We run camera crews who film and inspect from the air, and our workshop builds the aircraft they fly. We need a six-rotor camera drone, together with a carrier for the pilot's radio.

1. Quantity: 40 a year.
2. It carries our mirrorless camera: 450 g with lens, body 110 x 60 x 42 mm, 1/4-20 tripod socket underneath.
3. It hovers for 15 minutes with the camera and lands with a fifth of the charge left. Our chargers serve 22.2 V lithium polymer packs.
4. Take-off mass is at most 7.5 kg. Full power lifts at least twice the weight, for gusty days.
5. The pilot aims the camera from 30° above the horizon to straight down. The picture stays level while the aircraft leans up to 30° any way. Panning by turning the aircraft is acceptable.
6. One stopped motor must not mean a crash. If the radio link drops, the aircraft comes home or lands by itself.
7. It travels in a van bay 1.25 m square and 0.55 m high, and is made ready without tools.
8. It flies in dry weather and lands on mown grass and gravel. Standing there, the camera and whatever holds it stay 80 mm clear of the ground however they are turned.
9. Our other instruments clip onto two parallel 16 mm round tubes at 155 mm centres, and need 100 mm of free length on each. The camera equipment comes off to make room.
10. Crews change a damaged arm or motor in the field with hand tools and no soldering.
11. The pilot's radio measures 200 x 180 x 40 mm and weighs 1.3 kg, with four M3 threads underneath, 184 mm apart across and 60 mm along. With its 88 x 76 x 14 mm telemetry display it must hang level from a neck strap, support both hands and stand on the ground.

# The design

**What fifteen minutes asks of the rotors**

My first budget is 5.7 kg for the aircraft and 1.7 kg for the radio set. The aircraft's pieces as sized come to more: arms with their drives 2.36 kg, hub 0.51, legs and rails 0.40, deck and electronics 0.31, packs with their fuses 1.91, gimbal 0.85, camera 0.45. That is 6.8 kg, and I allow 0.2 kg for cables, so each rotor hovers at 7.0 x 9.81 / 6 = 11.4 N.

I choose 15 x 5.2 inch propellers. Hover needs about 0.215 N m at 4,450 rpm, so six shafts take 600 W. At about three quarters drive efficiency that is 790 W from the packs. Two 22.2 V, 6 Ah packs in parallel hold 266 Wh, and 80% of that lasts 16 minutes. A pair of 5 Ah packs is 0.3 kg lighter, but would last only 14.

Hover power goes roughly as one over diameter, so 13 inch propellers would take about 910 W and last 14 minutes. To lift twice the weight, 23 N a rotor, 17 inch propellers would need about 0.49 N m, which is more than the motor's 0.48 N m peak.

**Six fixed arms in a 1.25 m bay**

Three arms with stacked pairs of rotors would be more compact, but each lower rotor works in the upper one's wash, and the flight time has only a minute to spare. Six separate arms put the motors on a 510 mm radius, with 129 mm between blade tips. The nose lies between two arms.

With the blades folded inward, the outermost point is the motor lead at 552 mm radius, so the arms need no folding joints. Fixed propellers turned across their arms would also fit. Hinged blades give way when knocked in loading, though, and can be replaced singly by a spare of matching weight.

**Arms and hub**

The arms are 22 x 0.7 mm tubes in 7075. At the dowel hole under the outer root clamp, 24 N x 396 mm on the net section gives 43 MPa, or about 130 MPa at the hole's edge. The tip rises about 3 mm. A 16 x 1 mm tube weighs the same and is half as stiff.

The hub is two 1.9 mm plates of 7075, 248 mm across and 28 mm apart, with the root clamps between them. A single 3.8 mm plate weighs the same, but lacks the depth that makes the pair far stiffer. Carbon would be lighter. I choose aluminium because the lower plate is the heat sink for six speed controllers, and the tubes take dowels and clamps without inserts. Dowels of 2 mm set each motor square to the hub.

**Motors and blade hinges**

Each motor drives its propeller directly: 350 rpm/V, 0.3 N m continuous. The 4 mm shaft is pressed into the bell and slides in two 684 bearings. A wave washer preloads them, and a clip and shim below carry the thrust. With that clip off, the bell draws out by hand without loading the balls.

The blades turn on shoulder screws 19 mm from the shaft, between a milled 7075 holder and its cap. A wave spring keeps folded blades from flapping, and the holder's centre block stops them at 104°.

**Keeping the picture level**

Two axes are enough, since the aircraft does the panning. Geared servos would bring backlash into the picture, so both axes are direct drives of 0.2 N m continuous and 0.33 N m peak. With the camera side balanced to 0.4 mm, gravity asks only about 0.003 N m. The rest is for acceleration.

The roll motor carries the yoke and camera overhung, 0.75 N m. Its 8 mm shaft sees 750 / 50 = 15 MPa, where a 4 mm shaft would see eight times that. Of its bearings, 18.5 mm apart, the front one carries most, about 49 N. Eight silicone balls separate the gimbal from the frame.

The camera's leads loop over the cradle and reach the tilt axis from the front, where the cradle floor never swings. At the upper stop, 65° up, the floor lies about 15 mm ahead of the axis, and the leads come down 8 mm ahead of it.

**Rails and legs**

Two 16 mm aluminium rails at 155 mm centres hang under the hub. The gimbal's clamps leave 112 mm free between them.

The legs lean out 10° and set the skids 323 mm apart. My landing case is three times the weight on one end of one skid: 206 N x 125 mm / 166 mm³ = 155 MPa in the 16 x 1 mm tube, well inside 7075's yield of about 500 MPa. Foam pads keep the metal feet 6 mm off the ground.

**Power and signals**

The packs feed one heavy-copper board. Each 40 A controller needs a 30 A fuse before it there, which isn't in the model yet. Full power draws about 110 A, or 55 A through each 60 A pack plug. Each pack, spares included, has an 80 A fuse in its plus lead, because a short in an unfused lead could start a fire. At 2 mΩ a cell and 3 mΩ of leads, a shorted pack drives 25.2 V / 15 mΩ = 1.7 kA, and the fuse breaks 2 kA. Those resistances are a guess, to be measured on the first packs. Phase leads run inside the arms, with a keyed plug at each end.

The flight electronics stand on a deck on four 1 N/mm gel mounts. With 0.19 kg on them it floats at 23 Hz, a third of the hover speed of 74 Hz. The satellite receiver and compass sit on a mast above the power wiring.

**The pilot's radio**

A 2 mm laminate tray screws to the radio's own threads and carries the display. A hand rest on each side holds the tray up, stands on the ground and houses a swinging wire bail. Raised, the bail's eye sits over the centre of mass.

**Making forty a year**

Plates are laser-cut, tubes sawn and drilled in jigs, clamps milled from bar, and round parts turned. The hand rests are printed in nylon powder. Only the blades justify a mould, 240 of each hand a year: they need twisted surfaces and matched weights.

**Build and repair**

The harness is soldered to the power board on the bench and stays with the lower plate. Rails, board, controllers and arms go on that plate, then the upper plate, legs, deck, motors, gimbal, packs and finally propellers.

Each motor is screwed to its plate first, because the tube later hides those screws. To change an arm, the crew takes off the packs, undoes the root screws and the controller's plug through a finger hole, and draws the arm out. On the two side arms the leg comes off too, and on the two rear arms the deck, which covers some of the root screws, is first unscrewed and lifted.

**Check against the brief**

- Camera, 450 g on a 1/4-20 screw, and 22.2 V packs: met; the 110 mm body sits in a cradle 143 mm wide inside.
- Hover, 15 minutes: by calculation 0.8 x 266 Wh / 790 W gives 16 minutes, to be timed in flight because the drive efficiency is a guess. Carbon arm tubes would save only about 25 g each.
- Mass: met, about 7.0 kg; the 6.8 kg of pieces leaves 0.7 kg under the 7.5 kg limit for cables put at 0.2 kg. Lift: by calculation 6 x 24 N / 69 N = 2.1 times the weight, too close to call met. Both to be confirmed on the first aircraft.
- Aiming range: met; the tilt axis turns from 60° up to 135° down, for the 30° and 90° asked.
- Level picture: met sideways, with 35° of roll for a 30° lean. In pitch, the cradle's stop slot allows 30 + 30 = 60° of tilt; a slot 15° shorter would take out only 15° of nose-down lean at 30° up. Met from straight down to 26° up. Missed above that: beyond 56° of tilt the hub hides the middle of the picture. At 60° the line of sight meets the lower plate 108 mm ahead of the hub's centre, and the plate reaches 121 mm there. The gimbal must move at least 14 mm forward, its rails and bearers with it. How far, where the hangers then meet the hub, how the leads run and how the aircraft balances have to be worked out.
- One motor stopped: to be tested. With the opposite rotor idled, four carry 17 N each at about 0.32 N m, just over their continuous rating. Leaning along the two idle arms and turning then depend on the same rotors, so heading control is given up. How long the motors bear that torque has to be worked out, and the flight controller's specification must call for this mode, which it doesn't yet.
- Lost link: the flight controller returns and lands; to be tested.
- Forty a year: met in process; the blade moulds are not costed.
- Van bay: met, 1.10 m across and 474 mm high in a bay of 1.25 m and 550 mm, with blades folded by hand. Making ready needs no tools.
- Landing on grass and gravel: to be tested.
- Ground clearance: met. The lowest point, the cradle's left cheek at the roll stop, is at least 198 - 95 sin 40° - 39 cos 40° = 107 mm up, where 80 mm is asked.
- Instrument tubes: met, 112 mm free (100 mm needed) between the clamps once the gimbal and its bearers are off.
- Field repair: no soldering is needed. Reaching the nuts and plugs above the gimbal is to be tested.
- Radio carrier: hand support is met by a rest 48 mm wide on each side, and standing by a base 314 mm across and 238 mm long; hanging level is to be tested.

Weak spots still open:

- The pack plugs are the only hard isolation. I have to ask the buyer whether that is enough.
- If one pack fuse opens alone, the other pack still carries the hover's 36 A, but a short on the board's side opens both and drops the aircraft. The board needs an insulating cover as well as its branch fuses.
- The front rotor discs come down to about 20° above the middle of a level picture, so blades enter wide shots aimed level or higher. The left front landing pad can show at the edge of those aimed steeply down. Whether the crews can zoom past both is a question for the buyer; if not, the gimbal must sit lower and further forward.
- The flexing life of the gimbal leads is untested, and needs a bench run over full roll and tilt before release.
- When the aircraft leans far nose-down, the hub covers the top of wide shots aimed upward. The gimbal's new place must be worked out for the picture's top edge too.

The model that follows still has the gimbal too far back, and lacks the power board's branch fuses and cover. I won't release it for building until these are put right.

design.py (build123d, millimetres) builds the pieces and their assembly, and ends with product, the parts list, where each made piece names the folder of its shop programs. Part 1 of 3:

FILE: design.py
"""Six-rotor camera aircraft with folding 15 inch propellers, a two-axis gimbal and its radio. The nose points to +y."""
import math
from collections import namedtuple
from types import SimpleNamespace

from build123d import *


# ---------------------------------------------------------------- screws and fits
M3, M3_CORE, M3_CLEAR = 3, 2.5, 3.4
BLIND_THREAD, BLIND_CORE = 8, 10.5
LEAD_IN = 0.3
BOND = 0.04  # play of a bonded spigot
SOCKET_PLAY = 0.1  # play of a tube in its bonded socket
RAW_PLAY = 0.3  # play of a bond in a raw tube's bore or a printed hole
CLAMP_PLAY = 0.04  # play of a tube in its clamp before the screw is tightened
CLOCK_PIN, CLOCK_PIN_L = 2, 4  # dowels that set a clamp's turn and place on its tube
CLOCK_SEAT, CLOCK_HOLE = CLOCK_PIN + 0.02, CLOCK_PIN + 0.05  # in the clamp and in the tube
UP = (Align.CENTER, Align.CENTER, Align.MIN)
DOWN = (Align.CENTER, Align.CENTER, Align.MAX)


def polar(radius, angle):
    return radius * math.cos(math.radians(angle)), radius * math.sin(math.radians(angle))


def spun(point, angle):
    """A point turned about z."""
    c, s = polar(1, angle)
    return (point[0] * c - point[1] * s, point[0] * s + point[1] * c, *point[2:])


def corners(x, y):
    return [(sx * x, sy * y) for sx in (1, -1) for sy in (1, -1)]


# ---------------------------------------------------------------- hub and arms
ROTORS = 6
ARM_ANGLES = [k * 360 / ROTORS for k in range(ROTORS)]
BAY_ANGLES = [a + 180 / ROTORS for a in ARM_ANGLES]  # the bays between the arms
ARM_R, ARM_Z = 510, 358
ARM_D = 22
TUBE_WALL, THIN_WALL = 1, 0.7  # arms and struts have the thin wall
HUB_D, PLATE_T = 248, 1.9
CLAMP_W, CLAMP_SLIT, CLAMP_EAR, TIP_CLAMP_EAR = 8, 1.8, 3.5, 9
ARM_CLAMP_H, ARM_CLAMP_SCREWS = 14, 28
ROOT_CLAMPS = (60, 114)
SIDE_ARMS, LEG_CLAMP = (0, 3), 94  # the arms over the legs have a third clamp
STRAP_WAY = (22, 1.5, 1.8)  # width, depth and corner of the pack strap's way over a clamp
TIP_CLAMP = 23  # each side of the motor's axis
ARM_FROM, ARM_TO = ROOT_CLAMPS[0] - CLAMP_W / 2 - 1, ARM_R + TIP_CLAMP + CLAMP_W / 2
HUB_FLOOR, HUB_ROOF = ARM_Z - ARM_CLAMP_H, ARM_Z + ARM_CLAMP_H
HUB_BOTTOM, HUB_TOP = HUB_FLOOR - PLATE_T, HUB_ROOF + PLATE_T
SPACER_D, SPACER_R = 6, 118
BANDED, BAND_FROM, BAND_TO, BAND_T = (1, 2), 235, 465, 0.3  # the two front arms
PLUG_BORE, PLUG_DEPTH, PLUG_LIP = 10, 8, 1.5
PHASE_PLUG_D, PHASE_NOSE_D, PHASE_PLUG_L, PHASE_PARTING, PHASE_PITCH = 9.8, 7.5, 9, -3, 2.6  # MT30 plugs; the parting lies inside the tube's mouth
CLAMPS = [(k, r) for k in range(ROTORS) for r in ROOT_CLAMPS] + [(k, LEG_CLAMP) for k in SIDE_ARMS]
ROOT_HOLES = [spun((r, s * ARM_CLAMP_SCREWS / 2), ARM_ANGLES[k]) for k, r in CLAMPS for s in (1, -1)]
ARM_PINS = [(ROOT_CLAMPS[1], -90), (ARM_R - TIP_CLAMP, 90)]  # place and side; the lower plate and the motor plate shut them in
SPACER_HOLES = [polar(SPACER_R, a) for a in BAY_ANGLES]
TIP_HOLES = corners(TIP_CLAMP, ARM_CLAMP_SCREWS / 2)
SLANT_ANGLES = [a for k, a in enumerate(ARM_ANGLES) if k not in SIDE_ARMS]
OPEN_BAYS = (BAY_ANGLES[1], BAY_ANGLES[4])  # the packs lie over the other four
HUB_VENT_D, INLET = 32, [(68, -18), (104, -26), (104, 26), (68, 18)]  # in the lower plate, under the slanted arms
FINGER_R, FINGER_HOLE = 54, (26, 20)  # under each speed controller's plugs
HATCH_Y, HATCH = -8, (56, 46)  # over the power board's plugs
OUTLET = [(69, -12), (98, -20), (98, 20), (69, 12)]  # in the upper plate, over the slanted arms and clear of the grip pads
BAY_VENT = [(62, -9), (108, -22), (108, 22), (62, 9)]

# ---------------------------------------------------------------- motor: 41 x 14 outrunner, z from its foot
MOTOR_D, MOTOR_H = 46, 33
MOTOR_HOLES = [polar(25 / 2, 45), polar(25 / 2, 225), polar(19 / 2, 135), polar(19 / 2, 315)]  # the 19 / 25 motor foot
MOTOR_RELIEF = 11
BASE_D, BASE_T, STATOR_LEDGE, POST_TOP = 42, 4, 1, 23.5
BASE_VENT, LEAD_NOTCH = (11, 18, 8), 10  # radii and spoke of the vents, width of the leads' way
STATOR_D, STATOR_Z, STATOR_H, STATOR_YOKE = 41, 9, 14, 24
SLOTS, POLES, TOOTH_W, END_TURN = 24, 22, 1.6, 2.2
AIR_GAP, RING_WALL, RING_STEP, RING_FROM, RING_TO = 0.25, 1, 0.3, 5, 28  # the magnets stop on the step
CAP_UNDER, CAP_RIM, CAP_TOP = 26, 29, 31
CAP_SPOKES, CAP_VENT = 6, (11, 20, 3)
PROP_HOLES = [(6, 0), (-6, 0)]  # the 12 mm propeller seat with its 4 mm pilot
SHAFT_TO, SHAFT_MOUTH, PILOT_HOLE = 36, 0.5, 4.1
SHAFT_PRESS, ROLL_PRESS = 0.03, 0.04  # a cap is reamed H7 this far under its shaft, and still grips it when the motor is hot
SHAFT_SLIP = 0.01  # ground h6 this far under the bearings' bore, a shaft slides in by hand with 0.002 to 0.019 of play
SHIM_T, GROOVE_PLAY, SEAT_PLAY = 0.5, 0.05, 0.02  # the bearings are held by retaining compound
PRELOAD_GAP = 1  # a crest-to-crest wave washer of several turns preloads the bearings and takes up the stack's scatter of -0.2 to +0.45
CLIP_RECESS = (7.4, 0.8)  # the shaft is pressed in until its upper clip stops on this floor
ROLL_HEAD, ROLL_RELIEF = 12, 16  # the roll shaft's head stops on its bell and centres the roll plate
ROLL_FOOT_HOLES, ROLL_BELL_HOLES = ([polar(d / 2, 45 + 90 * k) for k in range(4)] for d in (30, 20))
RACE_PLAY = 0.03  # a bearing's balls are drawn as one bead on its outer ring, this far clear of the inner raceway
Spindle = namedtuple("Spindle", "shaft end bearing width inner_ring ball shoulder post boss groove clip_d clip_t foot_holes press")
SMALL = Spindle(4, -2.5, 9, 4, 5.6, 1.3, 8, 13, 19, 3.2, 7, 0.6, MOTOR_HOLES, SHAFT_PRESS)  # rotors and tilt: ball bearings 684, E-clips DIN 6799 3.2
# The roll motor alone carries the yoke and camera: 0.75 N m, which is 15 MPa in its shaft and 49 N on a bearing that bears 600
LARGE = Spindle(8, -3.5, 16, 5, 10.6, 2.4, 14, 19, 26, 7, 14, 0.9, ROLL_FOOT_HOLES, ROLL_PRESS)  # ball bearings 688, E-clip DIN 6799 7

# ---------------------------------------------------------------- folding propeller, 15 x 5.2 inch
PROP_D, PROP_PITCH, PIVOT_R = 381, 132, 19
PROP_ANGLES = (102, 147, 98, 89, 158, 157)
HOLDER_W, HOLDER_T, HOLDER_CAP_T = 16, 4, 2.6
HOLDER_BLOCK, HOLDER_BLOCK_R = (23, 14), 2
TANG_W, TANG_T, TANG_L, PIVOT_D, WASHER_T = 12, 4, 10, 4, 0.8
WASHER_D, WASHER_BORE = 9, 4.3  # M4 nylon washers
WAVE_D, WAVE_BORE, WAVE_GAP = 8, 5, 1.8  # the wave spring as fitted, 1 shorter than free: 30 N, for a drag of six times the blade's weight moment
HOLDER_GAP = TANG_T + 2 * WASHER_T + WAVE_GAP
BLADE_Z, HOLDER_CAP_Z = MOTOR_H + HOLDER_T + WASHER_T + TANG_T / 2, MOTOR_H + HOLDER_T + HOLDER_GAP
BLADE_L = PROP_D / 2 - PIVOT_R
# Sections from the pivot: place, leading edge, trailing edge, thickness, edge land, camber, share of the full twist
# A pair gives 11.4 N at 4,450 rpm and 0.215 N m, and 24 N at 6,500 rpm and 0.45 N m. Blades are paired within 0.02 g, and each bell is balanced with its holder
BLADE_ROOT = [(TANG_L, TANG_W / 2, -TANG_W / 2, TANG_T, TANG_T, 0, 0), (19, 7.5, -10.5, 3.7, 2.4, 0.5, 0.4),
              (28, 9.5, -17.5, 3.3, 1.2, 1.2, 0.8), (37, 10, -22, 3, 0.8, 1.8, 1)]
BLADE_SPAN = [BLADE_ROOT[-1], (68, 9.5, -19, 2.6, 0.8, 1.6, 1), (100, 8.5, -16, 2.2, 0.8, 1.4, 1),
              (132, 7.5, -12.5, 1.8, 0.8, 1.1, 1), (164, 6, -9, 1.4, 0.8, 0.8, 1)]
BLADE_TIP = [BLADE_SPAN[-1], (168.5, 5.5, -8, 1.3, 0.8, 0.7, 1), (BLADE_L, 4, -5.5, 1, 0.8, 0.4, 1)]
BLADE_NOSE = 0.3  # how far the round leading edge stands out
BLOCK_CORNER = (PIVOT_R - HOLDER_BLOCK[0] / 2 + HOLDER_BLOCK_R, HOLDER_BLOCK[1] / 2 - HOLDER_BLOCK_R)
FOLD = 180 - math.degrees(math.asin((TANG_W / 2 + HOLDER_BLOCK_R) / math.hypot(*BLOCK_CORNER)) + math.atan2(BLOCK_CORNER[1], BLOCK_CORNER[0]))

# ---------------------------------------------------------------- legs, z along the strut
LEG_X, LEG_LEAN, STRUT_D = (LEG_CLAMP + ROOT_CLAMPS[1]) / 2, 10, 20
SKID_D, SKID_L, PAD_D, PAD_L, PAD_WALL = 16, 320, 32, 70, 8.25  # firm foam that grips the skid
SKID_Z = PAD_D / 2
LEG_L = (HUB_BOTTOM - SKID_Z) / math.cos(math.radians(LEG_LEAN))
SOCKET_D, SOCKET_FLATS = 25, 23.8
FLANGE_D, FLANGE_T, BRACKET_L, BRACKET_FLOOR, BRACKET_BOLT, BRACKET_FLAT_L, BRACKET_BORE = 42, 8, 36, 10, 26, 16, 12
BRACKET_HOLES = corners(ROOT_CLAMPS[1] - LEG_X, ARM_CLAMP_SCREWS / 2)  # all four screws pass through both hub plates and a clamp
TEE_BOTTOM, TEE_FLOOR, TEE_TOP, TEE_BOLT = -13, 9.5, 29, 20
TEE_HEEL = 10  # cut level this far under the skid's axis: 6 off the ground, where the pads give 4
STRUT_L = LEG_L - BRACKET_FLOOR - TEE_FLOOR
STRUT_HOLES = (TEE_BOLT - TEE_FLOOR, LEG_L - BRACKET_BOLT - TEE_FLOOR)

# ---------------------------------------------------------------- payload rails and damped mount
RAIL_D, RAIL_X, RAIL_Z = 16, 155 / 2, 292  # the 155 mm gimbal interface
RAIL_CLAMP_H, RAIL_CLAMP_SCREWS = 12, 22
HANGER_YS, HANGER_W, HANGER_EYE, RAIL_END = (66, -82), 8, 22, 6
HANGER_HOLES = [(s * RAIL_X, y) for s in (1, -1) for y in HANGER_YS]
RAIL_L = HANGER_YS[0] - HANGER_YS[1] + 2 * RAIL_END
RAIL_PINS = [(RAIL_END, -90), (RAIL_L - RAIL_END, -90)]
TUBE_CAP = (1.5, 8)  # lip and shank of the plugs in the 16 mm tubes
BEARER_W, BEARER_INSET = 22, 14
BEARER_YS = (HANGER_YS[0] - BEARER_INSET, HANGER_YS[1] + BEARER_INSET)
RAIL_CLAMPS = [(s * RAIL_X, y) for s in (1, -1) for y in BEARER_YS]
BEARER_TOP = RAIL_Z - RAIL_CLAMP_H
BEARER_HOLES = [(s * RAIL_X + t * RAIL_CLAMP_SCREWS / 2, 0) for s in (1, -1) for t in (1, -1)]
DAMPER_D, DAMPER_H, DAMPER_NECK, DAMPER_XS = 18, 18, 8, (-47, -25, 25, 47)
DAMPER_HOLES = [(x, y) for y in BEARER_YS for x in DAMPER_XS]
FLOAT_Z = BEARER_TOP + DAMPER_H
SPINE_W, SPINE_TAIL = 44, -120
SPINE_WINDOWS = [(10, 24, 58), (-51, 44, 34)]  # place, width and length

# ---------------------------------------------------------------- gimbal
GIMBAL_Z, TILT_Y, CROSS_Y = 198, 28, -44
ROLL_RANGE, TILT_RANGE, OVERRUN = (-35, 35), (-135, 60), 5  # the stop pins meet OVERRUN past each end
POINTING = (-90, 30)  # what the pilot commands; the rest of the tilt range makes up for the aircraft's pitch
YOKE_SHIFT = -6  # the cross tube is slid until the camera side balances the tilt motor
YOKE_X, YOKE_T, YOKE_HEAD, YOKE_EYE = 98, 6, 36, 24
YOKE_L = TILT_Y - CROSS_Y
CROSS_PINS = [(YOKE_T / 2, 180), (2 * YOKE_X - YOKE_T / 2, 180)]  # they put the idler in line with the tilt motor
YOKE_EAR, YOKE_PINCH = (14, 19), 14.5
TIE_X, TIE_W, TIE_T, TIE_ROOM = 52, 2.5, 1, 3.2  # cable ties on the cross tube
LOOP_GAP = 6  # the leads over the cradle turn down this far behind the front bearer, which they rise past in roll
LOOP_FRONT = BEARER_YS[0] - BEARER_W / 2 - LOOP_GAP - TILT_Y
YOKE_WINDOWS = [(27, 16), (47, 14)]
SHEET_T, BEND_R = 2.28, 2.5
ROLL_PLATE, ROLL_CLAMP_X, ROLL_STOP_R, STOP_PIN = (48, 30, 6), 18, 38, 3
STOP_PIN_HOLE = STOP_PIN + 0.02  # held by retaining compound
ROLL_HOLES = corners(ROLL_CLAMP_X, RAIL_CLAMP_SCREWS / 2)
WEB_Y = CROSS_Y - RAIL_CLAMP_H - ROLL_PLATE[2] - MOTOR_H
DROP_X, DROP_H, DROP_BOTTOM, WEB_TOP = 26, FLOAT_Z - GIMBAL_Z, -26, 64
TAB_FROM, TAB_TO, TAB_X = 42, 67, 45
TAB_HOLES = [(s * 40, y) for s in (1, -1) for y in (TAB_FROM + 6, TAB_TO - 6)]
CHEEK = [(31, DROP_BOTTOM), (31, 36), (TAB_TO, 70), (TAB_TO, DROP_H - BEND_R - SHEET_T), (TAB_FROM, DROP_H - BEND_R - SHEET_T), (TAB_FROM, 74), (31, WEB_TOP)]
CHEEK_WINDOWS = [[(10, -21), (26, -21), (26, 4)], [(10, -12), (26, 13), (10, 32)], [(10, 40), (20, 29), (20, 58), (10, 58)],
                 [(26, 40), (60, 72), (60, 80), (49, 80), (49, 72), (26, 52)]]
CRADLE_RIGHT, CRADLE_LEFT = YOKE_X - YOKE_T - MOTOR_H, -(YOKE_X - YOKE_T - 3)
CAMERA_DROP, CAMERA_PAD, CAMERA_PAD_X = 27.5, (120, 1), -20  # the pad's thickness trims the balance in height, the screw's slot fore and aft
CRADLE_DROP, CRADLE_BACK, CRADLE_R, TILT_STOP_R = CAMERA_DROP + CAMERA_PAD[1], -24, 19, 13
CRADLE_WINDOWS = [(-55, -3, 38, 24), (4, -3, 18, 24)]
IDLER_D, IDLER_H, IDLER_SPIGOT, IDLER_COLLAR, IDLER_STUD = 26, 7, 2, (8, 2.5), 8
IDLER_FLATS = 7  # for the spanner that holds the pin against its nut
IDLER_REACH = YOKE_X - IDLER_SPIGOT + CRADLE_LEFT
CAMERA, CAMERA_AT, LENS_X, LENS_D, LENS_L = (110, 42, 60), (-14, -9), -19, 56, 28
TRIPOD_D, TRIPOD_AT = 6.35, (LENS_X, CAMERA_AT[1])  # 1/4-20 tripod socket

# ---------------------------------------------------------------- packs and electronics
PACK, PACK_X, PACK_R, PACK_END = (55, 130, 60), 75.5, 5, (36, 18, 0.8)
PACK_FUSE, PACK_FUSE_Y, PACK_FUSE_XS = (13, 42, 10), -90, (-90, 81)  # in the plus leads, close behind the packs
GRIP_PAD, GRIP_PAD_Y = (44, 38, 5), 43
GUARD, GUARD_HOLE = (52, 46, GRIP_PAD[2]), 7  # solid rubber round the screw heads under each pack: 2 higher than they, and it gives 0.1 under 200 N
STRAP_W, STRAP_T = 20, 1.2
STRAP_SLOTS = [s * PACK_X + t * (PACK[0] + STRAP_T) / 2 for s in (1, -1) for t in (1, -1)]
DECK_W, DECK_FRONT, DECK_BACK, DECK_TAIL, DECK_LIFT = 86, 12, -108, (48, -144), 6
DECK_HOLES = [(s * 36, y) for s in (1, -1) for y in (5, -101)]
DECK_STUD = 8  # the deck floats at about 23 Hz on four gel mounts, a third of the rotors' speed in hover
DECK_TOP = HUB_TOP + DECK_LIFT + PLATE_T
FLIGHT_BOX, FLIGHT_AT = (38, 51, 15), (-18, -67)
INERTIAL_BOX, INERTIAL_AT = (30, 38, 28), (21, -69)
RECEIVER_BOX, RECEIVER_AT = (24, 36, 13), (24, -19)
REGULATOR_BOX, REGULATOR_AT = (42, 22, 20), (0, -131)
SENDER_BOX, SENDER_AT = (40, 28, 14), (0, -104)
SIGNAL_PLUG, SIGNAL_PLUG_XS, PLUG_SEAT = (12, 16, 8), (-7, 7), 4
PLUG_GRIP = 0.06
XT60, SLEEVE_L = (16, 8, 13), 12
MAST_AT, MAST_D, MAST_FROM, MAST_TO = (0, 33), 4, HUB_TOP + 4, 458
FOOT_D, FOOT_T, FOOT_NECK, FOOT_H = 26, 4, 9, 18
FOOT_HOLES = [polar(9.5, 90 + 120 * k) for k in range(3)]
AERIAL_AT, AERIAL_H = (-30, 54), 93
BALANCE_PLUG, SPARE_PLUG = (19.8, 4.1, 7.7), (9.8, 4.1, 7.7)  # JST XH housings, seven and three ways
FEED_PLUG = (7, 4, 18)  # JST RCY pair
PUCK_D, PUCK_H, PUCK_Z, PUCK_SEAT, PUCK_SEAT_H = 46, 12, 462, 28, 14
BOARD_T, BOARD_LIFT, BOARD_HOLE = 1.6, 5, 3.2
BOARD_HOLES = corners(30.5 / 2, 30.5 / 2)  # the 30.5 mm board pattern
POWER_BOARD_D, POWER_PAD_R, POWER_PAD_Y = 76, 32, 4.5
BRANCH_FUSE_R = 26.5
LEAD_CLIP, LEAD_CLIP_AT, LEAD_LIFT = (13, 8, 7.7), (22.5, -106), 4.5
PACK_PADS = [(-13.5, -4), (-4.5, -15), (4.5, -15), (13.5, -4)]  # minus, plus, plus, minus
PACK_WIRE_HOLE, MOTOR_WIRE_HOLE = 3.75, 2.15
RIBBON_AT, FEED_AT = [(-23, 0), (23, 0)], (0, 3)
GIMBAL_BOARD, GIMBAL_BOARD_Z = 50, 40
GIMBAL_PORTS = {"roll": (0, -20.5), "tilt": (20.5, 0), "gyro": (-20.5, 0), "feed": (0, 20.5)}
GYRO_BOARD, GYRO_X, GYRO_PORT, TAPE_T = (22, 18), 30, (-7, 0), 1
ESC_BOX, ESC_R, ESC_BLOCK = (46, 26, 9), 91, (9, 18)
ESC_SOCKET_Y, ESC_SOCKET_Z, SUPPLY_PLUG = 6, 9.5, (6.5, 15, 9)  # XT30 plug with two signal pins, standing on edge

# ---------------------------------------------------------------- radio, x across and y up its face
RADIO_AT, RADIO_YAW, RADIO_H, RADIO_TILT = (62, -537), -52, 46, 18
RADIO = (200, 180, 40)
STICK_AT, KEYPAD_AT = (58, 86), (61, 22)
TRIMS, FACE_SCREWS = [(53, 52), (65, 52)], [(85, 56), (82, 114)]
TRAY_T, TRAY_FROM, TRAY_TO, TRAY_WINDOW = 2, 30, 368, (74, 282, 346)
TRAY_HOLES = [(s * 92, y) for s in (1, -1) for y in (75, 135)]
RADIO_THREAD = 9
TELEMETRY, TELEMETRY_Y = (88, 64, 14), 314
REST_IN, REST_OUT, REST_WALL = 109, 157, 2
LEDGE_X, LEDGE_T, LEDGE_YS = 85, 4, (40, 260)  # the ledge carries the tray to just under the telemetry box
KEEL_X, KEEL_T, KEEL_YS = 102.4, 3, (52, 274)  # the ledge's web, which stands on the ground
KEEL_WINDOWS = [[(84, 6), (156, 6), (156, 42), (84, 19)], [(194, 6), (256, 6), (194, 48)], [(204, 56), (266, 14), (266, 76)]]
REST_INNER = [(36, 0), (36, 34), (102, 80), (152, 86), (170, 0)]
REST_OUTER = [(48, 0), (48, 34), (90, 74), (134, 80), (170, 0)]
# Each bail swings up in a slot beside the tray. Its pivot lies beyond the centre of mass and its raised eye over it, so the weight holds it on its stop
BAIL_D, BAIL_X, BAIL_Y, BAIL_DIP, BAIL_SWING = 6, (KEEL_X + REST_IN) / 2, 172, 11, 90
BAIL_LEGS, BAIL_BEND, BAIL_R, BAIL_EYE, BAIL_TAIL = (165, 22), 55, 12, 3.5, 5
BAIL_BLOCK = [(KEEL_YS[0], 0), (186, 0), (186, 52), (176, 72), (150, 72), (KEEL_YS[0], 26)]  # between keel and rest, with both stops
BAIL_BLOCK_WINDOWS = [[(60, 3), (104, 3), (104, 50), (60, 40)], [(108, 3), (160, 3), (160, 60), (108, 50)], [(164, -3), (182, -3), (182, 36), (164, 36)]]
BAIL_CHEEK = [(150, 0), *BAIL_BLOCK[1:5]]
HOOK_R, HOOK_WIRE, HOOK_L, HOOK_Z, HOOK_ANGLES = 10, 1.5, 31, 12.4, (190, 166)
SWIVEL, SWIVEL_BAR, STRAP_LOOP = (10, 30, 1.6), 2, 5.8
NECK_STRAP, NECK_LEAN = (25, 1.5), 38
NECK_TURNS = [(32, 11), (20, 12)]  # the first corner from each end, and its radius
NECK_PATH = [(-138, -54, 11), (-50, -52, 100), (135, -114, 200), (310, -110, 36), (236, 18, 70), (160, 18, 70), (100, -38, 40), (19, -38, 13)]  # corners and their radii


# ================================================================ sketches and features that several pieces share
def outline(points, plane=Plane.XY, radius=0):
    with BuildSketch(plane) as sketch:
        with BuildLine():
            Polyline(*points, close=True)
        make_face()
        if radius:
            fillet(sketch.vertices(), radius)
    return sketch.sketch


def half_section(points):
    """The (radius, z) outline of a turned piece."""
    return outline(points, Plane.XZ)


def vents(inner, outer, spoke, count, start, leave_out=()):
    """Windows between the spokes of a wheel."""
    with BuildSketch() as sketch:
        Circle(outer)
        Circle(inner, mode=Mode.SUBTRACT)
        with PolarLocations(outer / 2, count, start):
            Rectangle(outer + 2, spoke, mode=Mode.SUBTRACT)
        for angle in leave_out:
            Polygon((0, 0), polar(3 * outer, angle - 180 / count), polar(3 * outer, angle + 180 / count), align=None, mode=Mode.SUBTRACT)
        fillet(sketch.vertices(), 1.8)
    return sketch.sketch


def drill_through(points, d, plane=Plane.XY):
    with Locations(*[plane * Pos(*p) for p in points]):
        Cylinder(d / 2, 1000, mode=Mode.SUBTRACT)


def tap_blind(plane):
    """An M3 hole into the face that the plane looks out of."""
    with Locations(plane):
        Cylinder(M3 / 2, BLIND_THREAD, align=DOWN, mode=Mode.SUBTRACT)
        Cylinder(M3_CORE / 2, BLIND_CORE, align=DOWN, mode=Mode.SUBTRACT)


def clock_hole(d, radius, side, at=(0, 0, 0)):
    """A pin's hole from the axis out through one wall."""
    with Locations(Pos(*at) * Rot(0, 0, side) * Rot(0, 90, 0)):
        Cylinder(d / 2, radius + 1, align=UP, mode=Mode.SUBTRACT)


def lead_ins(bore, width, at=(0, 0, 0)):
    """Chamfers both mouths of a tube's seat."""
    with Locations(*[Pos(*at) * Rot(turn, 0, 0) * Pos(0, 0, width / 2) for turn in (0, 180)]):
        Cone(bore / 2 - LEAD_IN, bore / 2 + LEAD_IN, 2 * LEAD_IN, align=DOWN, mode=Mode.SUBTRACT)


def tube(d, length, wall=TUBE_WALL, cross_holes=(), pins=()):
    with BuildPart() as part:
        with BuildSketch():
            Circle(d / 2)
            Circle(d / 2 - wall, mode=Mode.SUBTRACT)
        extrude(amount=length)
        if cross_holes:
            drill_through([(0, z) for z in cross_holes], M3_CLEAR, Plane.YZ)
        for z, side in pins:
            clock_hole(CLOCK_HOLE, d / 2, side, (0, 0, z))
    return part.part


def slit_bore(bore):
    """A tube's seat, slit toward +x so that the screw on that side squeezes it."""
    with BuildSketch() as sketch:
        Circle((bore + CLAMP_PLAY) / 2)
        Rectangle(2 * bore, CLAMP_SLIT, align=(Align.MIN, Align.CENTER))
    return sketch.sketch


def block_clamp(bore, height, screws):
    """A clamp that stands between two plates, the tube along z."""
    with BuildPart() as part:
        with BuildSketch():
            RectangleRounded(screws + 2 * CLAMP_EAR, 2 * height, 0.6)
            add(slit_bore(bore), mode=Mode.SUBTRACT)
        extrude(amount=CLAMP_W / 2, both=True)
        lead_ins(bore + CLAMP_PLAY, CLAMP_W)
        drill_through([(screws / 2, 0), (-screws / 2, 0)], M3_CLEAR, Plane.XZ)
    return part.part


def case(size, radius, edge):
    """The rounded box of a bought module, standing on z = 0."""
    with BuildPart() as part:
        with BuildSketch():
            RectangleRounded(size[0], size[1], radius)
        extrude(amount=size[2])
        fillet(part.edges().group_by(Axis.Z)[-1], edge)
    return part.part


def recess(at, size):
    with Locations(at):
        Box(*size, mode=Mode.SUBTRACT)


# ================================================================ hub and arms
def make_lower_plate():
    with BuildPart() as part:
        with BuildSketch():
            Circle(HUB_D / 2)
            Circle(HUB_VENT_D / 2, mode=Mode.SUBTRACT)
            with PolarLocations(FINGER_R, ROTORS, BAY_ANGLES[0]):
                RectangleRounded(*FINGER_HOLE, 6, mode=Mode.SUBTRACT)
        extrude(amount=PLATE_T)
        for angle in SLANT_ANGLES:
            extrude(outline([spun(p, angle) for p in INLET], radius=5), PLATE_T, both=True, mode=Mode.SUBTRACT)
        drill_through(ROOT_HOLES + SPACER_HOLES + HANGER_HOLES + BOARD_HOLES, M3_CLEAR)
    return part.part


def make_upper_plate():
    with BuildPart() as part:
        with BuildSketch():
            Circle(HUB_D / 2)
            with Locations((0, HATCH_Y)):
                RectangleRounded(*HATCH, 8, mode=Mode.SUBTRACT)
            with Locations(*[(x, 0) for x in STRAP_SLOTS]):
                SlotOverall(STRAP_W + 5, 3, rotation=90, mode=Mode.SUBTRACT)
        extrude(amount=PLATE_T)
        for vent, angles in ((OUTLET, SLANT_ANGLES), (BAY_VENT, OPEN_BAYS)):
            for angle in angles:
                extrude(outline([spun(p, angle) for p in vent], radius=5), PLATE_T, both=True, mode=Mode.SUBTRACT)
        drill_through(ROOT_HOLES + SPACER_HOLES + DECK_HOLES + [(MAST_AT[0] + x, MAST_AT[1] + y) for x, y in FOOT_HOLES], M3_CLEAR)
    return part.part


def make_hub_spacer():
    with BuildPart() as part:
        Cylinder(SPACER_D / 2, 2 * ARM_CLAMP_H, align=UP)
        chamfer(part.edges().filter_by(GeomType.CIRCLE), LEAD_IN)
        tap_blind(Plane.XY.offset(2 * ARM_CLAMP_H))
        tap_blind(Plane.YX)
    return part.part


def make_arm_tube():
    return tube(ARM_D, ARM_TO - ARM_FROM, THIN_WALL, pins=[(r - ARM_FROM, side) for r, side in ARM_PINS])


def make_root_clamp():
    width, depth, corner = STRAP_WAY
    with BuildPart() as part:
        add(block_clamp(ARM_D, ARM_CLAMP_H, ARM_CLAMP_SCREWS))
        with BuildSketch():
            with Locations((0, ARM_CLAMP_H - depth)):
                RectangleRounded(width, 3 * corner, corner, align=(Align.CENTER, Align.MIN))
        extrude(amount=CLAMP_W, both=True, mode=Mode.SUBTRACT)
        clock_hole(CLOCK_SEAT, ARM_CLAMP_H, ARM_PINS[0][1])
    return part.part


def make_tip_clamp():
    """Flat on top for the motor plate, round below; its ears are tapped."""
    with BuildPart() as part:
        with BuildSketch() as sketch:
            with Locations((0, (ARM_CLAMP_H - TIP_CLAMP_EAR) / 2)):
                RectangleRounded(ARM_CLAMP_SCREWS + 2 * CLAMP_EAR, ARM_CLAMP_H + TIP_CLAMP_EAR, 0.6)
            Circle(ARM_CLAMP_H - 0.5)
            fillet(sketch.vertices().filter_by(lambda v: abs(v.Y + TIP_CLAMP_EAR) < 0.01 and abs(v.X) < ARM_CLAMP_H), 3.5)
            add(slit_bore(ARM_D), mode=Mode.SUBTRACT)
        extrude(amount=CLAMP_W / 2, both=True)
        with Locations(*[Plane.ZX * Pos(0, s * ARM_CLAMP_SCREWS / 2) for s in (1, -1)]):
            Cylinder(M3_CLEAR / 2, ARM_CLAMP_H, align=UP, mode=Mode.SUBTRACT)
            Cylinder(M3 / 2, ARM_CLAMP_H, align=DOWN, mode=Mode.SUBTRACT)
        lead_ins(ARM_D + CLAMP_PLAY, CLAMP_W)
        clock_hole(CLOCK_SEAT, ARM_CLAMP_H, ARM_PINS[1][1])
    return part.part


def make_motor_plate():
    with BuildPart() as part:
        with BuildSketch():
            RectangleRounded(2 * TIP_CLAMP + CLAMP_W + 2, ARM_CLAMP_SCREWS + CLAMP_W + 2, 4)
        extrude(amount=PLATE_T)
        drill_through([(0, 0)], MOTOR_RELIEF)
        drill_through(TIP_HOLES + MOTOR_HOLES, M3_CLEAR)
    return part.part


def make_tip_plug():
    """An insulating bush: it holds the motor's socket at the tip, and guides the phase leads round the tube's sharp mouth at the root."""
    shank, bore = (ARM_D - RAW_PLAY) / 2 - THIN_WALL, PLUG_BORE / 2
    with BuildPart() as part:
        revolve(half_section([(bore, -PLUG_DEPTH), (shank - 0.6, -PLUG_DEPTH), (shank, 1 - PLUG_DEPTH), (shank, 0), (ARM_D / 2, 0), (ARM_D / 2, PLUG_LIP - 0.5),
                              (ARM_D / 2 - 0.5, PLUG_LIP), (bore + 1, PLUG_LIP), (bore, PLUG_LIP - 1)]), Axis.Z)
    return part.part


def keyed_round(d):
    with BuildSketch() as sketch:
        Circle(d / 2)
        with Locations((0, 0.4 * d)):
            Rectangle(d, d, align=(Align.CENTER, Align.MIN), mode=Mode.SUBTRACT)
    return sketch.sketch


def make_phase_plug():
    """z = 0 is the parting face, and the nose points down."""
    with BuildPart() as part:
        extrude(keyed_round(PHASE_PLUG_D), PHASE_PLUG_L)
        extrude(keyed_round(PHASE_NOSE_D), -PLUG_SEAT)
    return part.part


def make_arm_socket():
    with BuildPart() as part:
        extrude(keyed_round(PHASE_PLUG_D), -PHASE_PLUG_L)
        extrude(keyed_round(PHASE_NOSE_D - PLUG_GRIP), -PLUG_SEAT, mode=Mode.SUBTRACT)
    return part.part


def make_heading_band():
    return tube(ARM_D + BOND + 2 * BAND_T, BAND_TO - BAND_FROM, BAND_T)


# ================================================================ motor
def lead_notch():
    with BuildSketch() as sketch:
        with Locations((BASE_VENT[0], 0)):
            RectangleRounded(BASE_D / 2, LEAD_NOTCH, 4, align=(Align.MIN, Align.CENTER))
    return sketch.sketch


def motor_base(spindle):
    seat, post, ledge = (spindle.bearing + SEAT_PLAY) / 2, (spindle.post - BOND) / 2, spindle.post / 2 + STATOR_LEDGE
    shoulder, width, c = spindle.shoulder / 2, spindle.width, LEAD_IN
    with BuildPart() as part:
        revolve(half_section([(seat + c, 0), (BASE_D / 2 - c, 0), (BASE_D / 2, c), (BASE_D / 2, BASE_T - c), (BASE_D / 2 - c, BASE_T), (ledge, BASE_T),
                              (ledge, STATOR_Z), (post, STATOR_Z), (post, POST_TOP - c), (post - c, POST_TOP), (seat + c, POST_TOP), (seat, POST_TOP - c),
                              (seat, POST_TOP - width), (shoulder, POST_TOP - width), (shoulder, width), (seat, width), (seat, c)]), Axis.Z)
        extrude(vents(*BASE_VENT, 4, 45, leave_out=[0]), BASE_T, mode=Mode.SUBTRACT)
        extrude(lead_notch(), BASE_T, mode=Mode.SUBTRACT)
        drill_through(spindle.foot_holes, M3)
    return part.part


def make_motor_base():
    return motor_base(SMALL)


def make_roll_base():
    return motor_base(LARGE)


def journal(spindle):
    """The ground diameter of a motor's shaft."""
    return spindle.shaft - SHAFT_SLIP


def cap_section(spindle, recess_d=0, depth=0):
    bore, spigot, r, c = (journal(spindle) - spindle.press) / 2, MOTOR_D / 2 - RING_WALL - RING_STEP - BOND / 2, MOTOR_D / 2, LEAD_IN
    hub, boss, foot = spindle.inner_ring / 2, spindle.boss / 2, POST_TOP + PRELOAD_GAP
    sunk = [(recess_d / 2, MOTOR_H), (recess_d / 2, MOTOR_H - depth)] if depth else []
    return half_section([(bore, foot), (hub, foot), (hub, CAP_UNDER), (spigot - c, CAP_UNDER), (spigot, CAP_UNDER + c), (spigot, RING_TO), (r, RING_TO), (r, CAP_RIM),
                         (r - (CAP_TOP - CAP_RIM), CAP_TOP), (boss, CAP_TOP), (boss, MOTOR_H - c), (boss - c, MOTOR_H), *sunk,
                         (bore + SHAFT_MOUTH, MOTOR_H - depth), (bore, MOTOR_H - depth - SHAFT_MOUTH)])


def make_bell_cap():
    with BuildPart() as part:
        revolve(cap_section(SMALL, *CLIP_RECESS), Axis.Z)
        extrude(vents(*CAP_VENT, CAP_SPOKES, 0), MOTOR_H, mode=Mode.SUBTRACT)
        drill_through(PROP_HOLES, M3)
    return part.part


def make_roll_cap():
    with BuildPart() as part:
        revolve(cap_section(LARGE), Axis.Z)
        drill_through(ROLL_BELL_HOLES, M3)
    return part.part


def make_flux_ring():
    r, bore, step, c = MOTOR_D / 2, MOTOR_D / 2 - RING_WALL, STATOR_Z + STATOR_H, LEAD_IN
    with BuildPart() as part:
        revolve(half_section([(bore + c, RING_FROM), (r - c, RING_FROM), (r, RING_FROM + c), (r, RING_TO), (bore - RING_STEP, RING_TO), (bore - RING_STEP, step), (bore, step),
                              (bore, RING_FROM + c)]), Axis.Z)
    return part.part


def clip_groove(spindle, top):
    r, floor, bottom = journal(spindle) / 2, spindle.groove / 2, top - spindle.clip_t - GROOVE_PLAY
    return [(r, bottom), (floor, bottom), (floor, top), (r, top)]


def shaft_foot(spindle):
    r, c = journal(spindle) / 2, LEAD_IN
    return [(0, spindle.end), (r - c, spindle.end), (r, spindle.end + c), *clip_groove(spindle, -SHIM_T)]


def make_motor_shaft():
    r, c = journal(SMALL) / 2, LEAD_IN
    with BuildPart() as part:
        revolve(half_section([*shaft_foot(SMALL), *clip_groove(SMALL, MOTOR_H - CLIP_RECESS[1] + SMALL.clip_t), (r, SHAFT_TO - c), (r - c, SHAFT_TO), (0, SHAFT_TO)]), Axis.Z)
    return part.part


def make_roll_shaft():
    head, c = ROLL_HEAD / 2, LEAD_IN
    with BuildPart() as part:
        revolve(half_section([*shaft_foot(LARGE), (journal(LARGE) / 2, MOTOR_H), (head, MOTOR_H), (head, SHAFT_TO - c), (head - c, SHAFT_TO), (0, SHAFT_TO)]), Axis.Z)
        fillet(part.edges().filter_by(GeomType.CIRCLE).filter_by_position(Axis.Z, MOTOR_H, MOTOR_H).sort_by(SortBy.RADIUS)[0], SHAFT_MOUTH)
    return part.part


def stator_core(spindle):
    shoe = STATOR_D / 2 - 1
    with BuildPart() as part:
        with BuildSketch(Plane.XY.offset(STATOR_Z)):
            Circle(STATOR_D / 2)
            Circle(shoe, mode=Mode.SUBTRACT)
            with PolarLocations(shoe, SLOTS, 180 / SLOTS):
                Rectangle(4, 1.2, mode=Mode.SUBTRACT)
            with PolarLocations((shoe + STATOR_YOKE / 2) / 2, SLOTS):
                Rectangle(shoe - STATOR_YOKE / 2 + 1, TOOTH_W)
            Circle(STATOR_YOKE / 2)
            Circle(spindle.post / 2, mode=Mode.SUBTRACT)
        extrude(amount=STATOR_H)
    return part.part


def make_stator_winding():
    """One coil on each tooth, and the ring of phase links under them."""
    inner, outer, high = STATOR_YOKE / 2 + 0.3, STATOR_D / 2 - 1.4, STATOR_H + 2 * END_TURN
    with BuildPart() as coil:
        for r, width in ((inner, 2.9), (outer, 4.6)):
            with BuildSketch(Plane.YZ.offset(r)):
                with Locations((0, STATOR_Z + STATOR_H / 2)):
                    Rectangle(width, high)
        loft()
        chamfer(coil.edges().filter_by(lambda e: inner + 1 < e.center().X < outer - 1), 0.9)
        recess((outer, 0, STATOR_Z + STATOR_H / 2), (STATOR_D, TOOTH_W, STATOR_H))
    with BuildPart() as part:
        with PolarLocations(0, SLOTS):
            add(coil.part)
        with BuildSketch(Plane.XY.offset(STATOR_Z - END_TURN - 0.4)):
            Circle(inner + 3)
            Circle(inner + 1, mode=Mode.SUBTRACT)
        extrude(amount=0.9)
    return part.part


def make_magnet_ring():
    bore = STATOR_D / 2 + AIR_GAP
    with BuildPart() as part:
        with BuildSketch(Plane.XY.offset(STATOR_Z)):
            Circle(MOTOR_D / 2 - RING_WALL - BOND / 2)
            Circle(bore, mode=Mode.SUBTRACT)
            with PolarLocations(bore, POLES):
                Rectangle(1.6, 1, mode=Mode.SUBTRACT)
        extrude(amount=STATOR_H)
    return part.part


# ================================================================ propeller
def holder_outline():
    with BuildSketch() as sketch:
        SlotCenterToCenter(2 * PIVOT_R, HOLDER_W)
    return sketch.sketch


def make_blade_holder():
    with BuildPart() as part:
        extrude(holder_outline(), HOLDER_T)
        with BuildSketch(Plane.XY.offset(HOLDER_T)):
            RectangleRounded(*HOLDER_BLOCK, HOLDER_BLOCK_R)
        extrude(amount=HOLDER_GAP)
        drill_through([(0, 0)], PILOT_HOLE)
        drill_through(PROP_HOLES, M3_CLEAR)
        drill_through([(PIVOT_R, 0), (-PIVOT_R, 0)], M3)
    return part.part


def make_holder_cap():
    with BuildPart() as part:
        extrude(holder_outline(), HOLDER_CAP_T)
        drill_through([(0, 0), (PIVOT_R, 0), (-PIVOT_R, 0)], PILOT_HOLE)
        drill_through(PROP_HOLES, M3_CLEAR)
    return part.part


def camber_line(row, hand):
    """Leading edge, crest and trailing edge of a section, as (y, z). Hand 1 turns anticlockwise from above."""
    x, lead, trail, _, _, camber, twist = row
    slope = twist * PROP_PITCH / (2 * math.pi * (x + PIVOT_R))
    crest = lead + 0.42 * (trail - lead)
    return [(hand * lead, lead * slope), (hand * crest, crest * slope + camber), (hand * trail, trail * slope)]


def aerofoil(row, hand):
    x, _, _, thick, land, _, _ = row
    upper, lower = ([(y, z + side * t / 2) for (y, z), t in zip(camber_line(row, hand), (land, thick, land))] for side in (1, -1))
    with BuildSketch(Plane.YZ.offset(x)) as sketch:
        with BuildLine():
            Spline(*upper)
            Line(upper[2], lower[2])
            Spline(*lower[::-1])
            if x > TANG_L:
                ThreePointArc(lower[0], Vector(*camber_line(row, hand)[0]) + Vector(hand * BLADE_NOSE, 0), upper[0])
            else:
                Line(lower[0], upper[0])
        make_face()
    return sketch.sketch


def blade(hand):
    with BuildPart() as part:
        with BuildSketch():
            Circle(TANG_W / 2)
            Rectangle(TANG_L, TANG_W, align=(Align.MIN, Align.CENTER))
        extrude(amount=TANG_T / 2, both=True)
        for rows in (BLADE_ROOT, BLADE_SPAN, BLADE_TIP):
            loft([aerofoil(row, hand) for row in rows])
        drill_through([(0, 0)], PIVOT_D + 0.2)
    return part.part


def make_blade_ccw():
    return blade(1)


def make_blade_cw():
    with BuildPart() as part:
        add(mirror(blade(1), Plane.XZ, mode=Mode.PRIVATE))
    return part.part


# ================================================================ legs
BRACKET_FACE = Plane(Rot(0, LEG_LEAN, 0))  # the hub's underside, seen from the strut


def socket_flats(z, length):
    for side in (1, -1):
        recess((side * (SOCKET_FLATS / 2 + 5), 0, z), (10, SOCKET_D, length))


def make_leg_bracket():
    bore, r, c = (STRUT_D + SOCKET_PLAY) / 2, SOCKET_D / 2, 0.5
    with BuildPart() as part:
        revolve(half_section([(0, 4), (FLANGE_D / 2, 4), (FLANGE_D / 2, c - FLANGE_T), (FLANGE_D / 2 - c, -FLANGE_T), (r, -FLANGE_T), (r, c - BRACKET_L), (r - c, -BRACKET_L),
                              (bore + c, -BRACKET_L), (bore, c - BRACKET_L), (bore, -BRACKET_FLOOR), (0, -BRACKET_FLOOR)]), Axis.Z)
        split(bisect_by=BRACKET_FACE, keep=Keep.BOTTOM)
        with Locations(*[BRACKET_FACE * Pos(*p) for p in BRACKET_HOLES]):
            Cylinder(M3 / 2, FLANGE_T + 3, align=DOWN, mode=Mode.SUBTRACT)
        drill_through([(0, 0)], BRACKET_BORE)
        socket_flats(-BRACKET_L, 2 * BRACKET_FLAT_L)
        drill_through([(0, -BRACKET_BOLT)], M3_CLEAR, Plane.YZ)
    return part.part


def make_leg_tee():
    bore, r, c = (STRUT_D + SOCKET_PLAY) / 2, SOCKET_D / 2, 0.5
    with BuildPart() as part:
        revolve(half_section([(0, TEE_BOTTOM), (r, TEE_BOTTOM), (r, TEE_TOP - c), (r - c, TEE_TOP), (bore + c, TEE_TOP), (bore, TEE_TOP - c),
                              (bore, TEE_FLOOR), (0, TEE_FLOOR)]), Axis.Z)
        split(bisect_by=BRACKET_FACE.offset(-TEE_HEEL), keep=Keep.TOP)
        drill_through([(0, 0)], SKID_D + SOCKET_PLAY, Plane.XZ)
        socket_flats(0, 4 * TEE_TOP)
        drill_through([(0, 0), (0, TEE_BOLT)], M3_CLEAR, Plane.YZ)
    return part.part


def make_leg_strut():
    return tube(STRUT_D, STRUT_L, THIN_WALL, STRUT_HOLES)


def make_skid():
    return tube(SKID_D, SKID_L, cross_holes=[SKID_L / 2])


def make_skid_pad():
    return tube(PAD_D, PAD_L, PAD_WALL)


# ================================================================ rails and damped mount
def make_rail_hanger():
    drop = HUB_BOTTOM - RAIL_Z
    with BuildPart() as part:
        with BuildSketch() as sketch:
            Circle(HANGER_EYE / 2)
            Rectangle(HANGER_W, drop, align=(Align.CENTER, Align.MIN))
            fillet(sketch.vertices().filter_by(lambda v: 1 < v.Y < HANGER_EYE), 5)
        extrude(amount=HANGER_W / 2, both=True)
        drill_through([(0, 0)], RAIL_D + SOCKET_PLAY)
        lead_ins(RAIL_D + SOCKET_PLAY, HANGER_W)
        clock_hole(CLOCK_SEAT, HANGER_EYE / 2, RAIL_PINS[0][1])
        tap_blind(Plane.ZX.offset(drop))
    return part.part


def make_rail():
    return tube(RAIL_D, RAIL_L, pins=RAIL_PINS)


def make_rail_clamp():
    return block_clamp(RAIL_D, RAIL_CLAMP_H, RAIL_CLAMP_SCREWS)


def make_damper_bearer():
    with BuildPart() as part:
        with BuildSketch():
            RectangleRounded(2 * RAIL_X + RAIL_CLAMP_SCREWS + 10, BEARER_W, 4)
            SlotOverall(26, 9, mode=Mode.SUBTRACT)
        extrude(amount=PLATE_T)
        drill_through([(x, 0) for x in DAMPER_XS], DAMPER_NECK)
        drill_through(BEARER_HOLES, M3_CLEAR)
    return part.part


def make_damper_plate():
    front, rear = BEARER_YS
    with BuildPart() as part:
        with BuildSketch() as sketch:
            with Locations((0, (front + SPINE_TAIL) / 2)):
                Rectangle(SPINE_W, front - SPINE_TAIL)
            with Locations((0, front), (0, rear)):
                Rectangle(2 * DAMPER_XS[-1] + BEARER_W, BEARER_W)
            with Locations((0, rear)):
                Rectangle(2 * TAB_X, WEB_Y + TAB_TO - rear, align=(Align.CENTER, Align.MIN))
            fillet(sketch.vertices(), 4)
            for y, width, length in SPINE_WINDOWS:
                with Locations((0, y)):
                    RectangleRounded(width, length, 8, mode=Mode.SUBTRACT)
        extrude(amount=PLATE_T)
        drill_through(DAMPER_HOLES, DAMPER_NECK)
        drill_through([(x, WEB_Y + y) for x, y in TAB_HOLES], M3_CLEAR)
    return part.part


def make_damper_ball():
    neck, bead = DAMPER_NECK / 2, DAMPER_NECK / 2 + 1.5
    with BuildPart() as part:
        with BuildSketch(Plane.XZ):
            with BuildLine():
                Polyline((bead, 0), (neck, 0), (neck, -PLATE_T), (bead, -PLATE_T), (neck, -PLATE_T - 2), (2, -PLATE_T - 2), (2, 2))
                ThreePointArc((2, 2), (DAMPER_D / 2 - 2, DAMPER_H / 2), (2, DAMPER_H - 2))
                top = DAMPER_H + PLATE_T
                Polyline((2, DAMPER_H - 2), (2, top + 2), (neck, top + 2), (bead, top), (neck, top), (neck, DAMPER_H), (bead, DAMPER_H))
                ThreePointArc((bead, DAMPER_H), (DAMPER_D / 2, DAMPER_H / 2), (bead, 0))
            make_face()
        revolve(axis=Axis.Z)
    return part.part


# ================================================================ gimbal
def channel(left, right, floor, top, plane):
    """The section of a sheet bent to a U: its inside runs from left to right, above floor."""
    with BuildSketch(plane) as sketch:
        for grow, mode in ((SHEET_T, Mode.ADD), (0, Mode.SUBTRACT)):
            with Locations(((left + right) / 2, floor - grow)):
                RectangleRounded(right - left + 2 * grow, 3 * (top - floor), BEND_R + grow, align=(Align.CENTER, Align.MIN), mode=mode)
        with Locations((0, top)):
            Rectangle(1000, 1000, align=(Align.CENTER, Align.MIN), mode=Mode.SUBTRACT)
    return sketch.sketch

def make_drop_frame():
    """Origin on the roll axis, on the face that the motor stands on."""
    bend_x, bend_z = DROP_X + SHEET_T + BEND_R, DROP_H - SHEET_T - BEND_R
    with BuildPart() as part:
        extrude(channel(-DROP_X, DROP_X, 0, TAB_TO, Plane.XY), DROP_H, both=True)
        extrude(outline([(-SHEET_T, DROP_BOTTOM), *CHEEK, (-SHEET_T, WEB_TOP)], Plane.YZ), TAB_X, both=True, mode=Mode.INTERSECT)
        for window in CHEEK_WINDOWS:
            extrude(outline(window, Plane.YZ, 2), TAB_X, both=True, mode=Mode.SUBTRACT)
        with BuildSketch(Plane.XZ.offset(-TAB_TO)):
            with Locations((bend_x, bend_z)):
                Circle(BEND_R + SHEET_T)
                Circle(BEND_R, mode=Mode.SUBTRACT)
                Rectangle(10, 10, align=(Align.MAX, Align.MIN), mode=Mode.INTERSECT)
            with Locations((bend_x, DROP_H)):
                Rectangle(TAB_X - bend_x, SHEET_T, align=(Align.MIN, Align.MAX))
            mirror(about=Plane.YZ)
        extrude(amount=TAB_TO - TAB_FROM)
        drill_through([(0, 0)], ROLL_RELIEF, Plane.XZ)
        drill_through(ROLL_FOOT_HOLES + [(x, GIMBAL_BOARD_Z + z) for x, z in BOARD_HOLES], M3_CLEAR, Plane.XZ)
        drill_through(TAB_HOLES, M3_CLEAR)
    return part.part


def make_roll_plate():
    with BuildPart() as part:
        with BuildSketch() as sketch:
            Rectangle(*ROLL_PLATE[:2])
            with Locations((0, ROLL_STOP_R / 2)):
                SlotCenterToCenter(ROLL_STOP_R, 8, rotation=90)
            fillet(sketch.vertices().filter_by(lambda v: v.Y < ROLL_PLATE[1]), 4)
        extrude(amount=ROLL_PLATE[2])
        drill_through([(0, 0)], ROLL_HEAD + SOCKET_PLAY)
        drill_through(ROLL_BELL_HOLES, M3_CLEAR)
        drill_through(ROLL_HOLES, M3)
        drill_through([(0, ROLL_STOP_R)], STOP_PIN_HOLE)
    return part.part


def make_cross_tube():
    return tube(RAIL_D, 2 * YOKE_X, pins=CROSS_PINS)


def make_yoke_arm():
    """Origin on the tilt axis; the slit eye clamps the cross tube."""
    flank = math.degrees(math.acos((YOKE_HEAD - YOKE_EYE) / 2 / YOKE_L))
    (x0, y0), (x1, y1) = polar(YOKE_HEAD / 2, flank), polar(YOKE_EYE / 2, flank)
    with BuildPart() as part:
        with BuildSketch() as sketch:
            Circle(YOKE_HEAD / 2)
            Polygon((x0, -y0), (YOKE_L + x1, -y1), (YOKE_L + x1, y1), (x0, y0), align=None)
            with Locations((YOKE_L, 0)):
                Circle(YOKE_EYE / 2)
                Rectangle(*YOKE_EAR, align=(Align.CENTER, Align.MAX))
            fillet(sketch.vertices().filter_by(lambda v: abs(abs(v.X - YOKE_L) - YOKE_EAR[0] / 2) < 0.01 and v.Y > 1 - YOKE_EAR[1]), 1.8)
            with Locations((YOKE_L, 0)):
                Circle((RAIL_D + CLAMP_PLAY) / 2, mode=Mode.SUBTRACT)
                Rectangle(CLAMP_SLIT, YOKE_EAR[1], align=(Align.CENTER, Align.MAX), mode=Mode.SUBTRACT)
            for x, d in YOKE_WINDOWS:
                with Locations((x, 0)):
                    Circle(d / 2, mode=Mode.SUBTRACT)
        extrude(amount=YOKE_T)
        drill_through([(0, 0)], MOTOR_RELIEF)
        drill_through(MOTOR_HOLES, M3_CLEAR)
        drill_through([(0, TILT_STOP_R)], STOP_PIN_HOLE)
        lead_ins(RAIL_D + CLAMP_PLAY, YOKE_T, (YOKE_L, 0, YOKE_T / 2))
        clock_hole(CLOCK_SEAT, YOKE_EYE / 2, 0, (YOKE_L, 0, YOKE_T / 2))
        with Locations(Plane.YZ.offset(YOKE_L) * Pos(-YOKE_PINCH, YOKE_T / 2)):
            Cylinder(M3_CLEAR / 2, YOKE_EAR[0] / 2, align=UP, mode=Mode.SUBTRACT)
            Cylinder(M3 / 2, YOKE_EAR[0] / 2, align=DOWN, mode=Mode.SUBTRACT)
    return part.part


def cradle_cheek():
    """Its side view, about the tilt axis."""
    foot = (CRADLE_BACK, BEND_R + 2 - CRADLE_DROP)
    touch = polar(CRADLE_R, math.degrees(math.atan2(foot[1], foot[0]) - math.acos(CRADLE_R / math.hypot(*foot))))
    with BuildSketch() as sketch:
        Circle(CRADLE_R)
        Polygon((CRADLE_BACK, -CRADLE_DROP - SHEET_T), (CRADLE_R, -CRADLE_DROP - SHEET_T), (CRADLE_R, 0), touch, foot, align=None)
    return sketch.sketch


def tilt_stop_slot():
    with BuildSketch() as sketch:
        with BuildLine(mode=Mode.PRIVATE) as path:
            CenterArc((0, 0), TILT_STOP_R, 90 - TILT_RANGE[1] - OVERRUN, TILT_RANGE[1] - TILT_RANGE[0] + 2 * OVERRUN)
        SlotArc(path.edges()[0], STOP_PIN + 0.8)
    return sketch.sketch


def cradle_floor_cuts():
    with BuildSketch() as sketch:
        with Locations(TRIPOD_AT):
            SlotCenterToCenter(8, TRIPOD_D + 0.45, rotation=90)
        for x, y, length, width in CRADLE_WINDOWS:
            with Locations((x, y)):
                RectangleRounded(length, width, 5)
    return sketch.sketch


def make_cradle():
    """Origin where the tilt axis passes the middle of the yoke."""
    left, right = Plane.YZ.offset(CRADLE_LEFT), Plane.YZ.offset(CRADLE_RIGHT - SHEET_T)
    with BuildPart() as part:
        extrude(channel(CRADLE_LEFT + SHEET_T, CRADLE_RIGHT - SHEET_T, -CRADLE_DROP, CRADLE_R + 1, Plane.XZ), 2 * CRADLE_R, both=True)
        extrude(Plane.YZ * cradle_cheek(), YOKE_X, both=True, mode=Mode.INTERSECT)
        extrude(cradle_floor_cuts(), 2 * CRADLE_DROP, both=True, mode=Mode.SUBTRACT)
        extrude(left * tilt_stop_slot(), 2 * SHEET_T, both=True, mode=Mode.SUBTRACT)
        for plane, point, d in [(left, (0, 0), M3_CLEAR), (right, (0, 0), PILOT_HOLE), *[(right, p, M3_CLEAR) for p in PROP_HOLES]]:
            with Locations(plane * Pos(*point)):
                Cylinder(d / 2, 4 * SHEET_T, mode=Mode.SUBTRACT)
    return part.part


def make_camera_pad():
    """It keeps the camera from turning, and the screw 4.2 into its socket."""
    with BuildPart() as part:
        with BuildSketch():
            with Locations((CAMERA_PAD_X, (CRADLE_BACK + CRADLE_R) / 2)):
                RectangleRounded(CAMERA_PAD[0], CRADLE_R - CRADLE_BACK, 3)
            add(cradle_floor_cuts(), mode=Mode.SUBTRACT)
        extrude(amount=CAMERA_PAD[1])
    return part.part


def make_idler_housing():
    seat, spigot, r, c = (SMALL.bearing + SEAT_PLAY) / 2, (MOTOR_RELIEF - BOND) / 2, IDLER_D / 2, LEAD_IN
    floor = SMALL.width - IDLER_SPIGOT
    with BuildPart() as part:
        revolve(half_section([(seat + c, -IDLER_SPIGOT), (spigot - c, -IDLER_SPIGOT), (spigot, c - IDLER_SPIGOT), (spigot, 0), (r - c, 0), (r, c), (r, IDLER_H - 1), (r - 1, IDLER_H),
                              (0, IDLER_H), (0, floor + 2), (SMALL.shoulder / 2, floor + 2), (SMALL.shoulder / 2, floor), (seat, floor), (seat, c - IDLER_SPIGOT)]), Axis.Z)
        drill_through(MOTOR_HOLES[2:], M3)
    return part.part


def make_idler_pin():
    (collar, collar_l), r, c = IDLER_COLLAR, SMALL.shaft / 2, LEAD_IN
    end = IDLER_REACH + SMALL.width
    with BuildPart() as part:
        revolve(half_section([(0, -IDLER_STUD), (M3 / 2 - 0.4, -IDLER_STUD), (M3 / 2, 0.4 - IDLER_STUD), (M3 / 2, 0), (collar / 2, 0), (collar / 2, collar_l), (SMALL.inner_ring / 2, collar_l),
                              (SMALL.inner_ring / 2, IDLER_REACH), (r, IDLER_REACH), (r, end - c), (r - c, end), (0, end)]), Axis.Z)
        for side in (1, -1):
            recess((side * (IDLER_FLATS / 2 + 1), 0, 0), (2, collar, 3 * collar_l))
    return part.part


def make_camera():
    """Origin on the tilt axis."""
    width, depth, height = CAMERA
    x, y = CAMERA_AT
    with BuildPart() as part:
        with BuildSketch(Plane.XY.offset(-CAMERA_DROP)):
            with Locations(CAMERA_AT):
                RectangleRounded(width, depth, 7)
            with Locations((x + width / 2 - 13, y + depth / 2)):
                RectangleRounded(22, 24, 9)
        extrude(amount=height)
        fillet(part.edges().group_by(Axis.Z)[-1], 1.5)
        with Locations((x - 14, y - depth / 2, height / 2 - CAMERA_DROP - 2)):
            Box(72, 5, 48)  # screen
        with Locations((x + 38, y - depth / 2, -4)):
            Cylinder(9, 3, rotation=(90, 0, 0))  # thumb wheel
        with Locations((x + 36, y - 6, height - CAMERA_DROP)):
            Cylinder(8, 4, align=UP)  # mode dial
        with Locations((x + 42, y + depth / 2, height - CAMERA_DROP)):
            Cylinder(5, 2.5, align=UP)  # shutter button
        with Locations((LENS_X, y, height - CAMERA_DROP)):
            Box(20, 20, 2, align=UP)  # accessory shoe
        with Locations((*TRIPOD_AT, -CAMERA_DROP)):
            Cylinder(TRIPOD_D / 2, 7, align=UP, mode=Mode.SUBTRACT)
        recess((x - width / 2, y, -8), (4, 8, 4))  # video socket
    return part.part


def make_lens():
    with BuildPart() as part:
        Cylinder(LENS_D / 2 - 2, LENS_L, align=UP)
        with Locations((0, 0, 5), (0, 0, 17)):
            Cylinder(LENS_D / 2, 8, align=UP)  # zoom and focus rings
        with Locations((0, 0, LENS_L)):
            Cone(15, LENS_D / 2 - 5, 4, align=DOWN, mode=Mode.SUBTRACT)
    return part.part


# ================================================================ packs, deck, mast and boards
def make_pack():
    with BuildPart() as part:
        Box(*PACK, align=UP)
        fillet(part.edges(), PACK_R)
        with BuildSketch(*[Plane.XZ.offset(s * PACK[1] / 2) for s in (1, -1)]):
            with Locations((0, PACK[2] / 2)):
                RectangleRounded(*PACK_END[:2], 8)
        extrude(amount=PACK_END[2], both=True, mode=Mode.SUBTRACT)  # where the sleeve ends
    return part.part
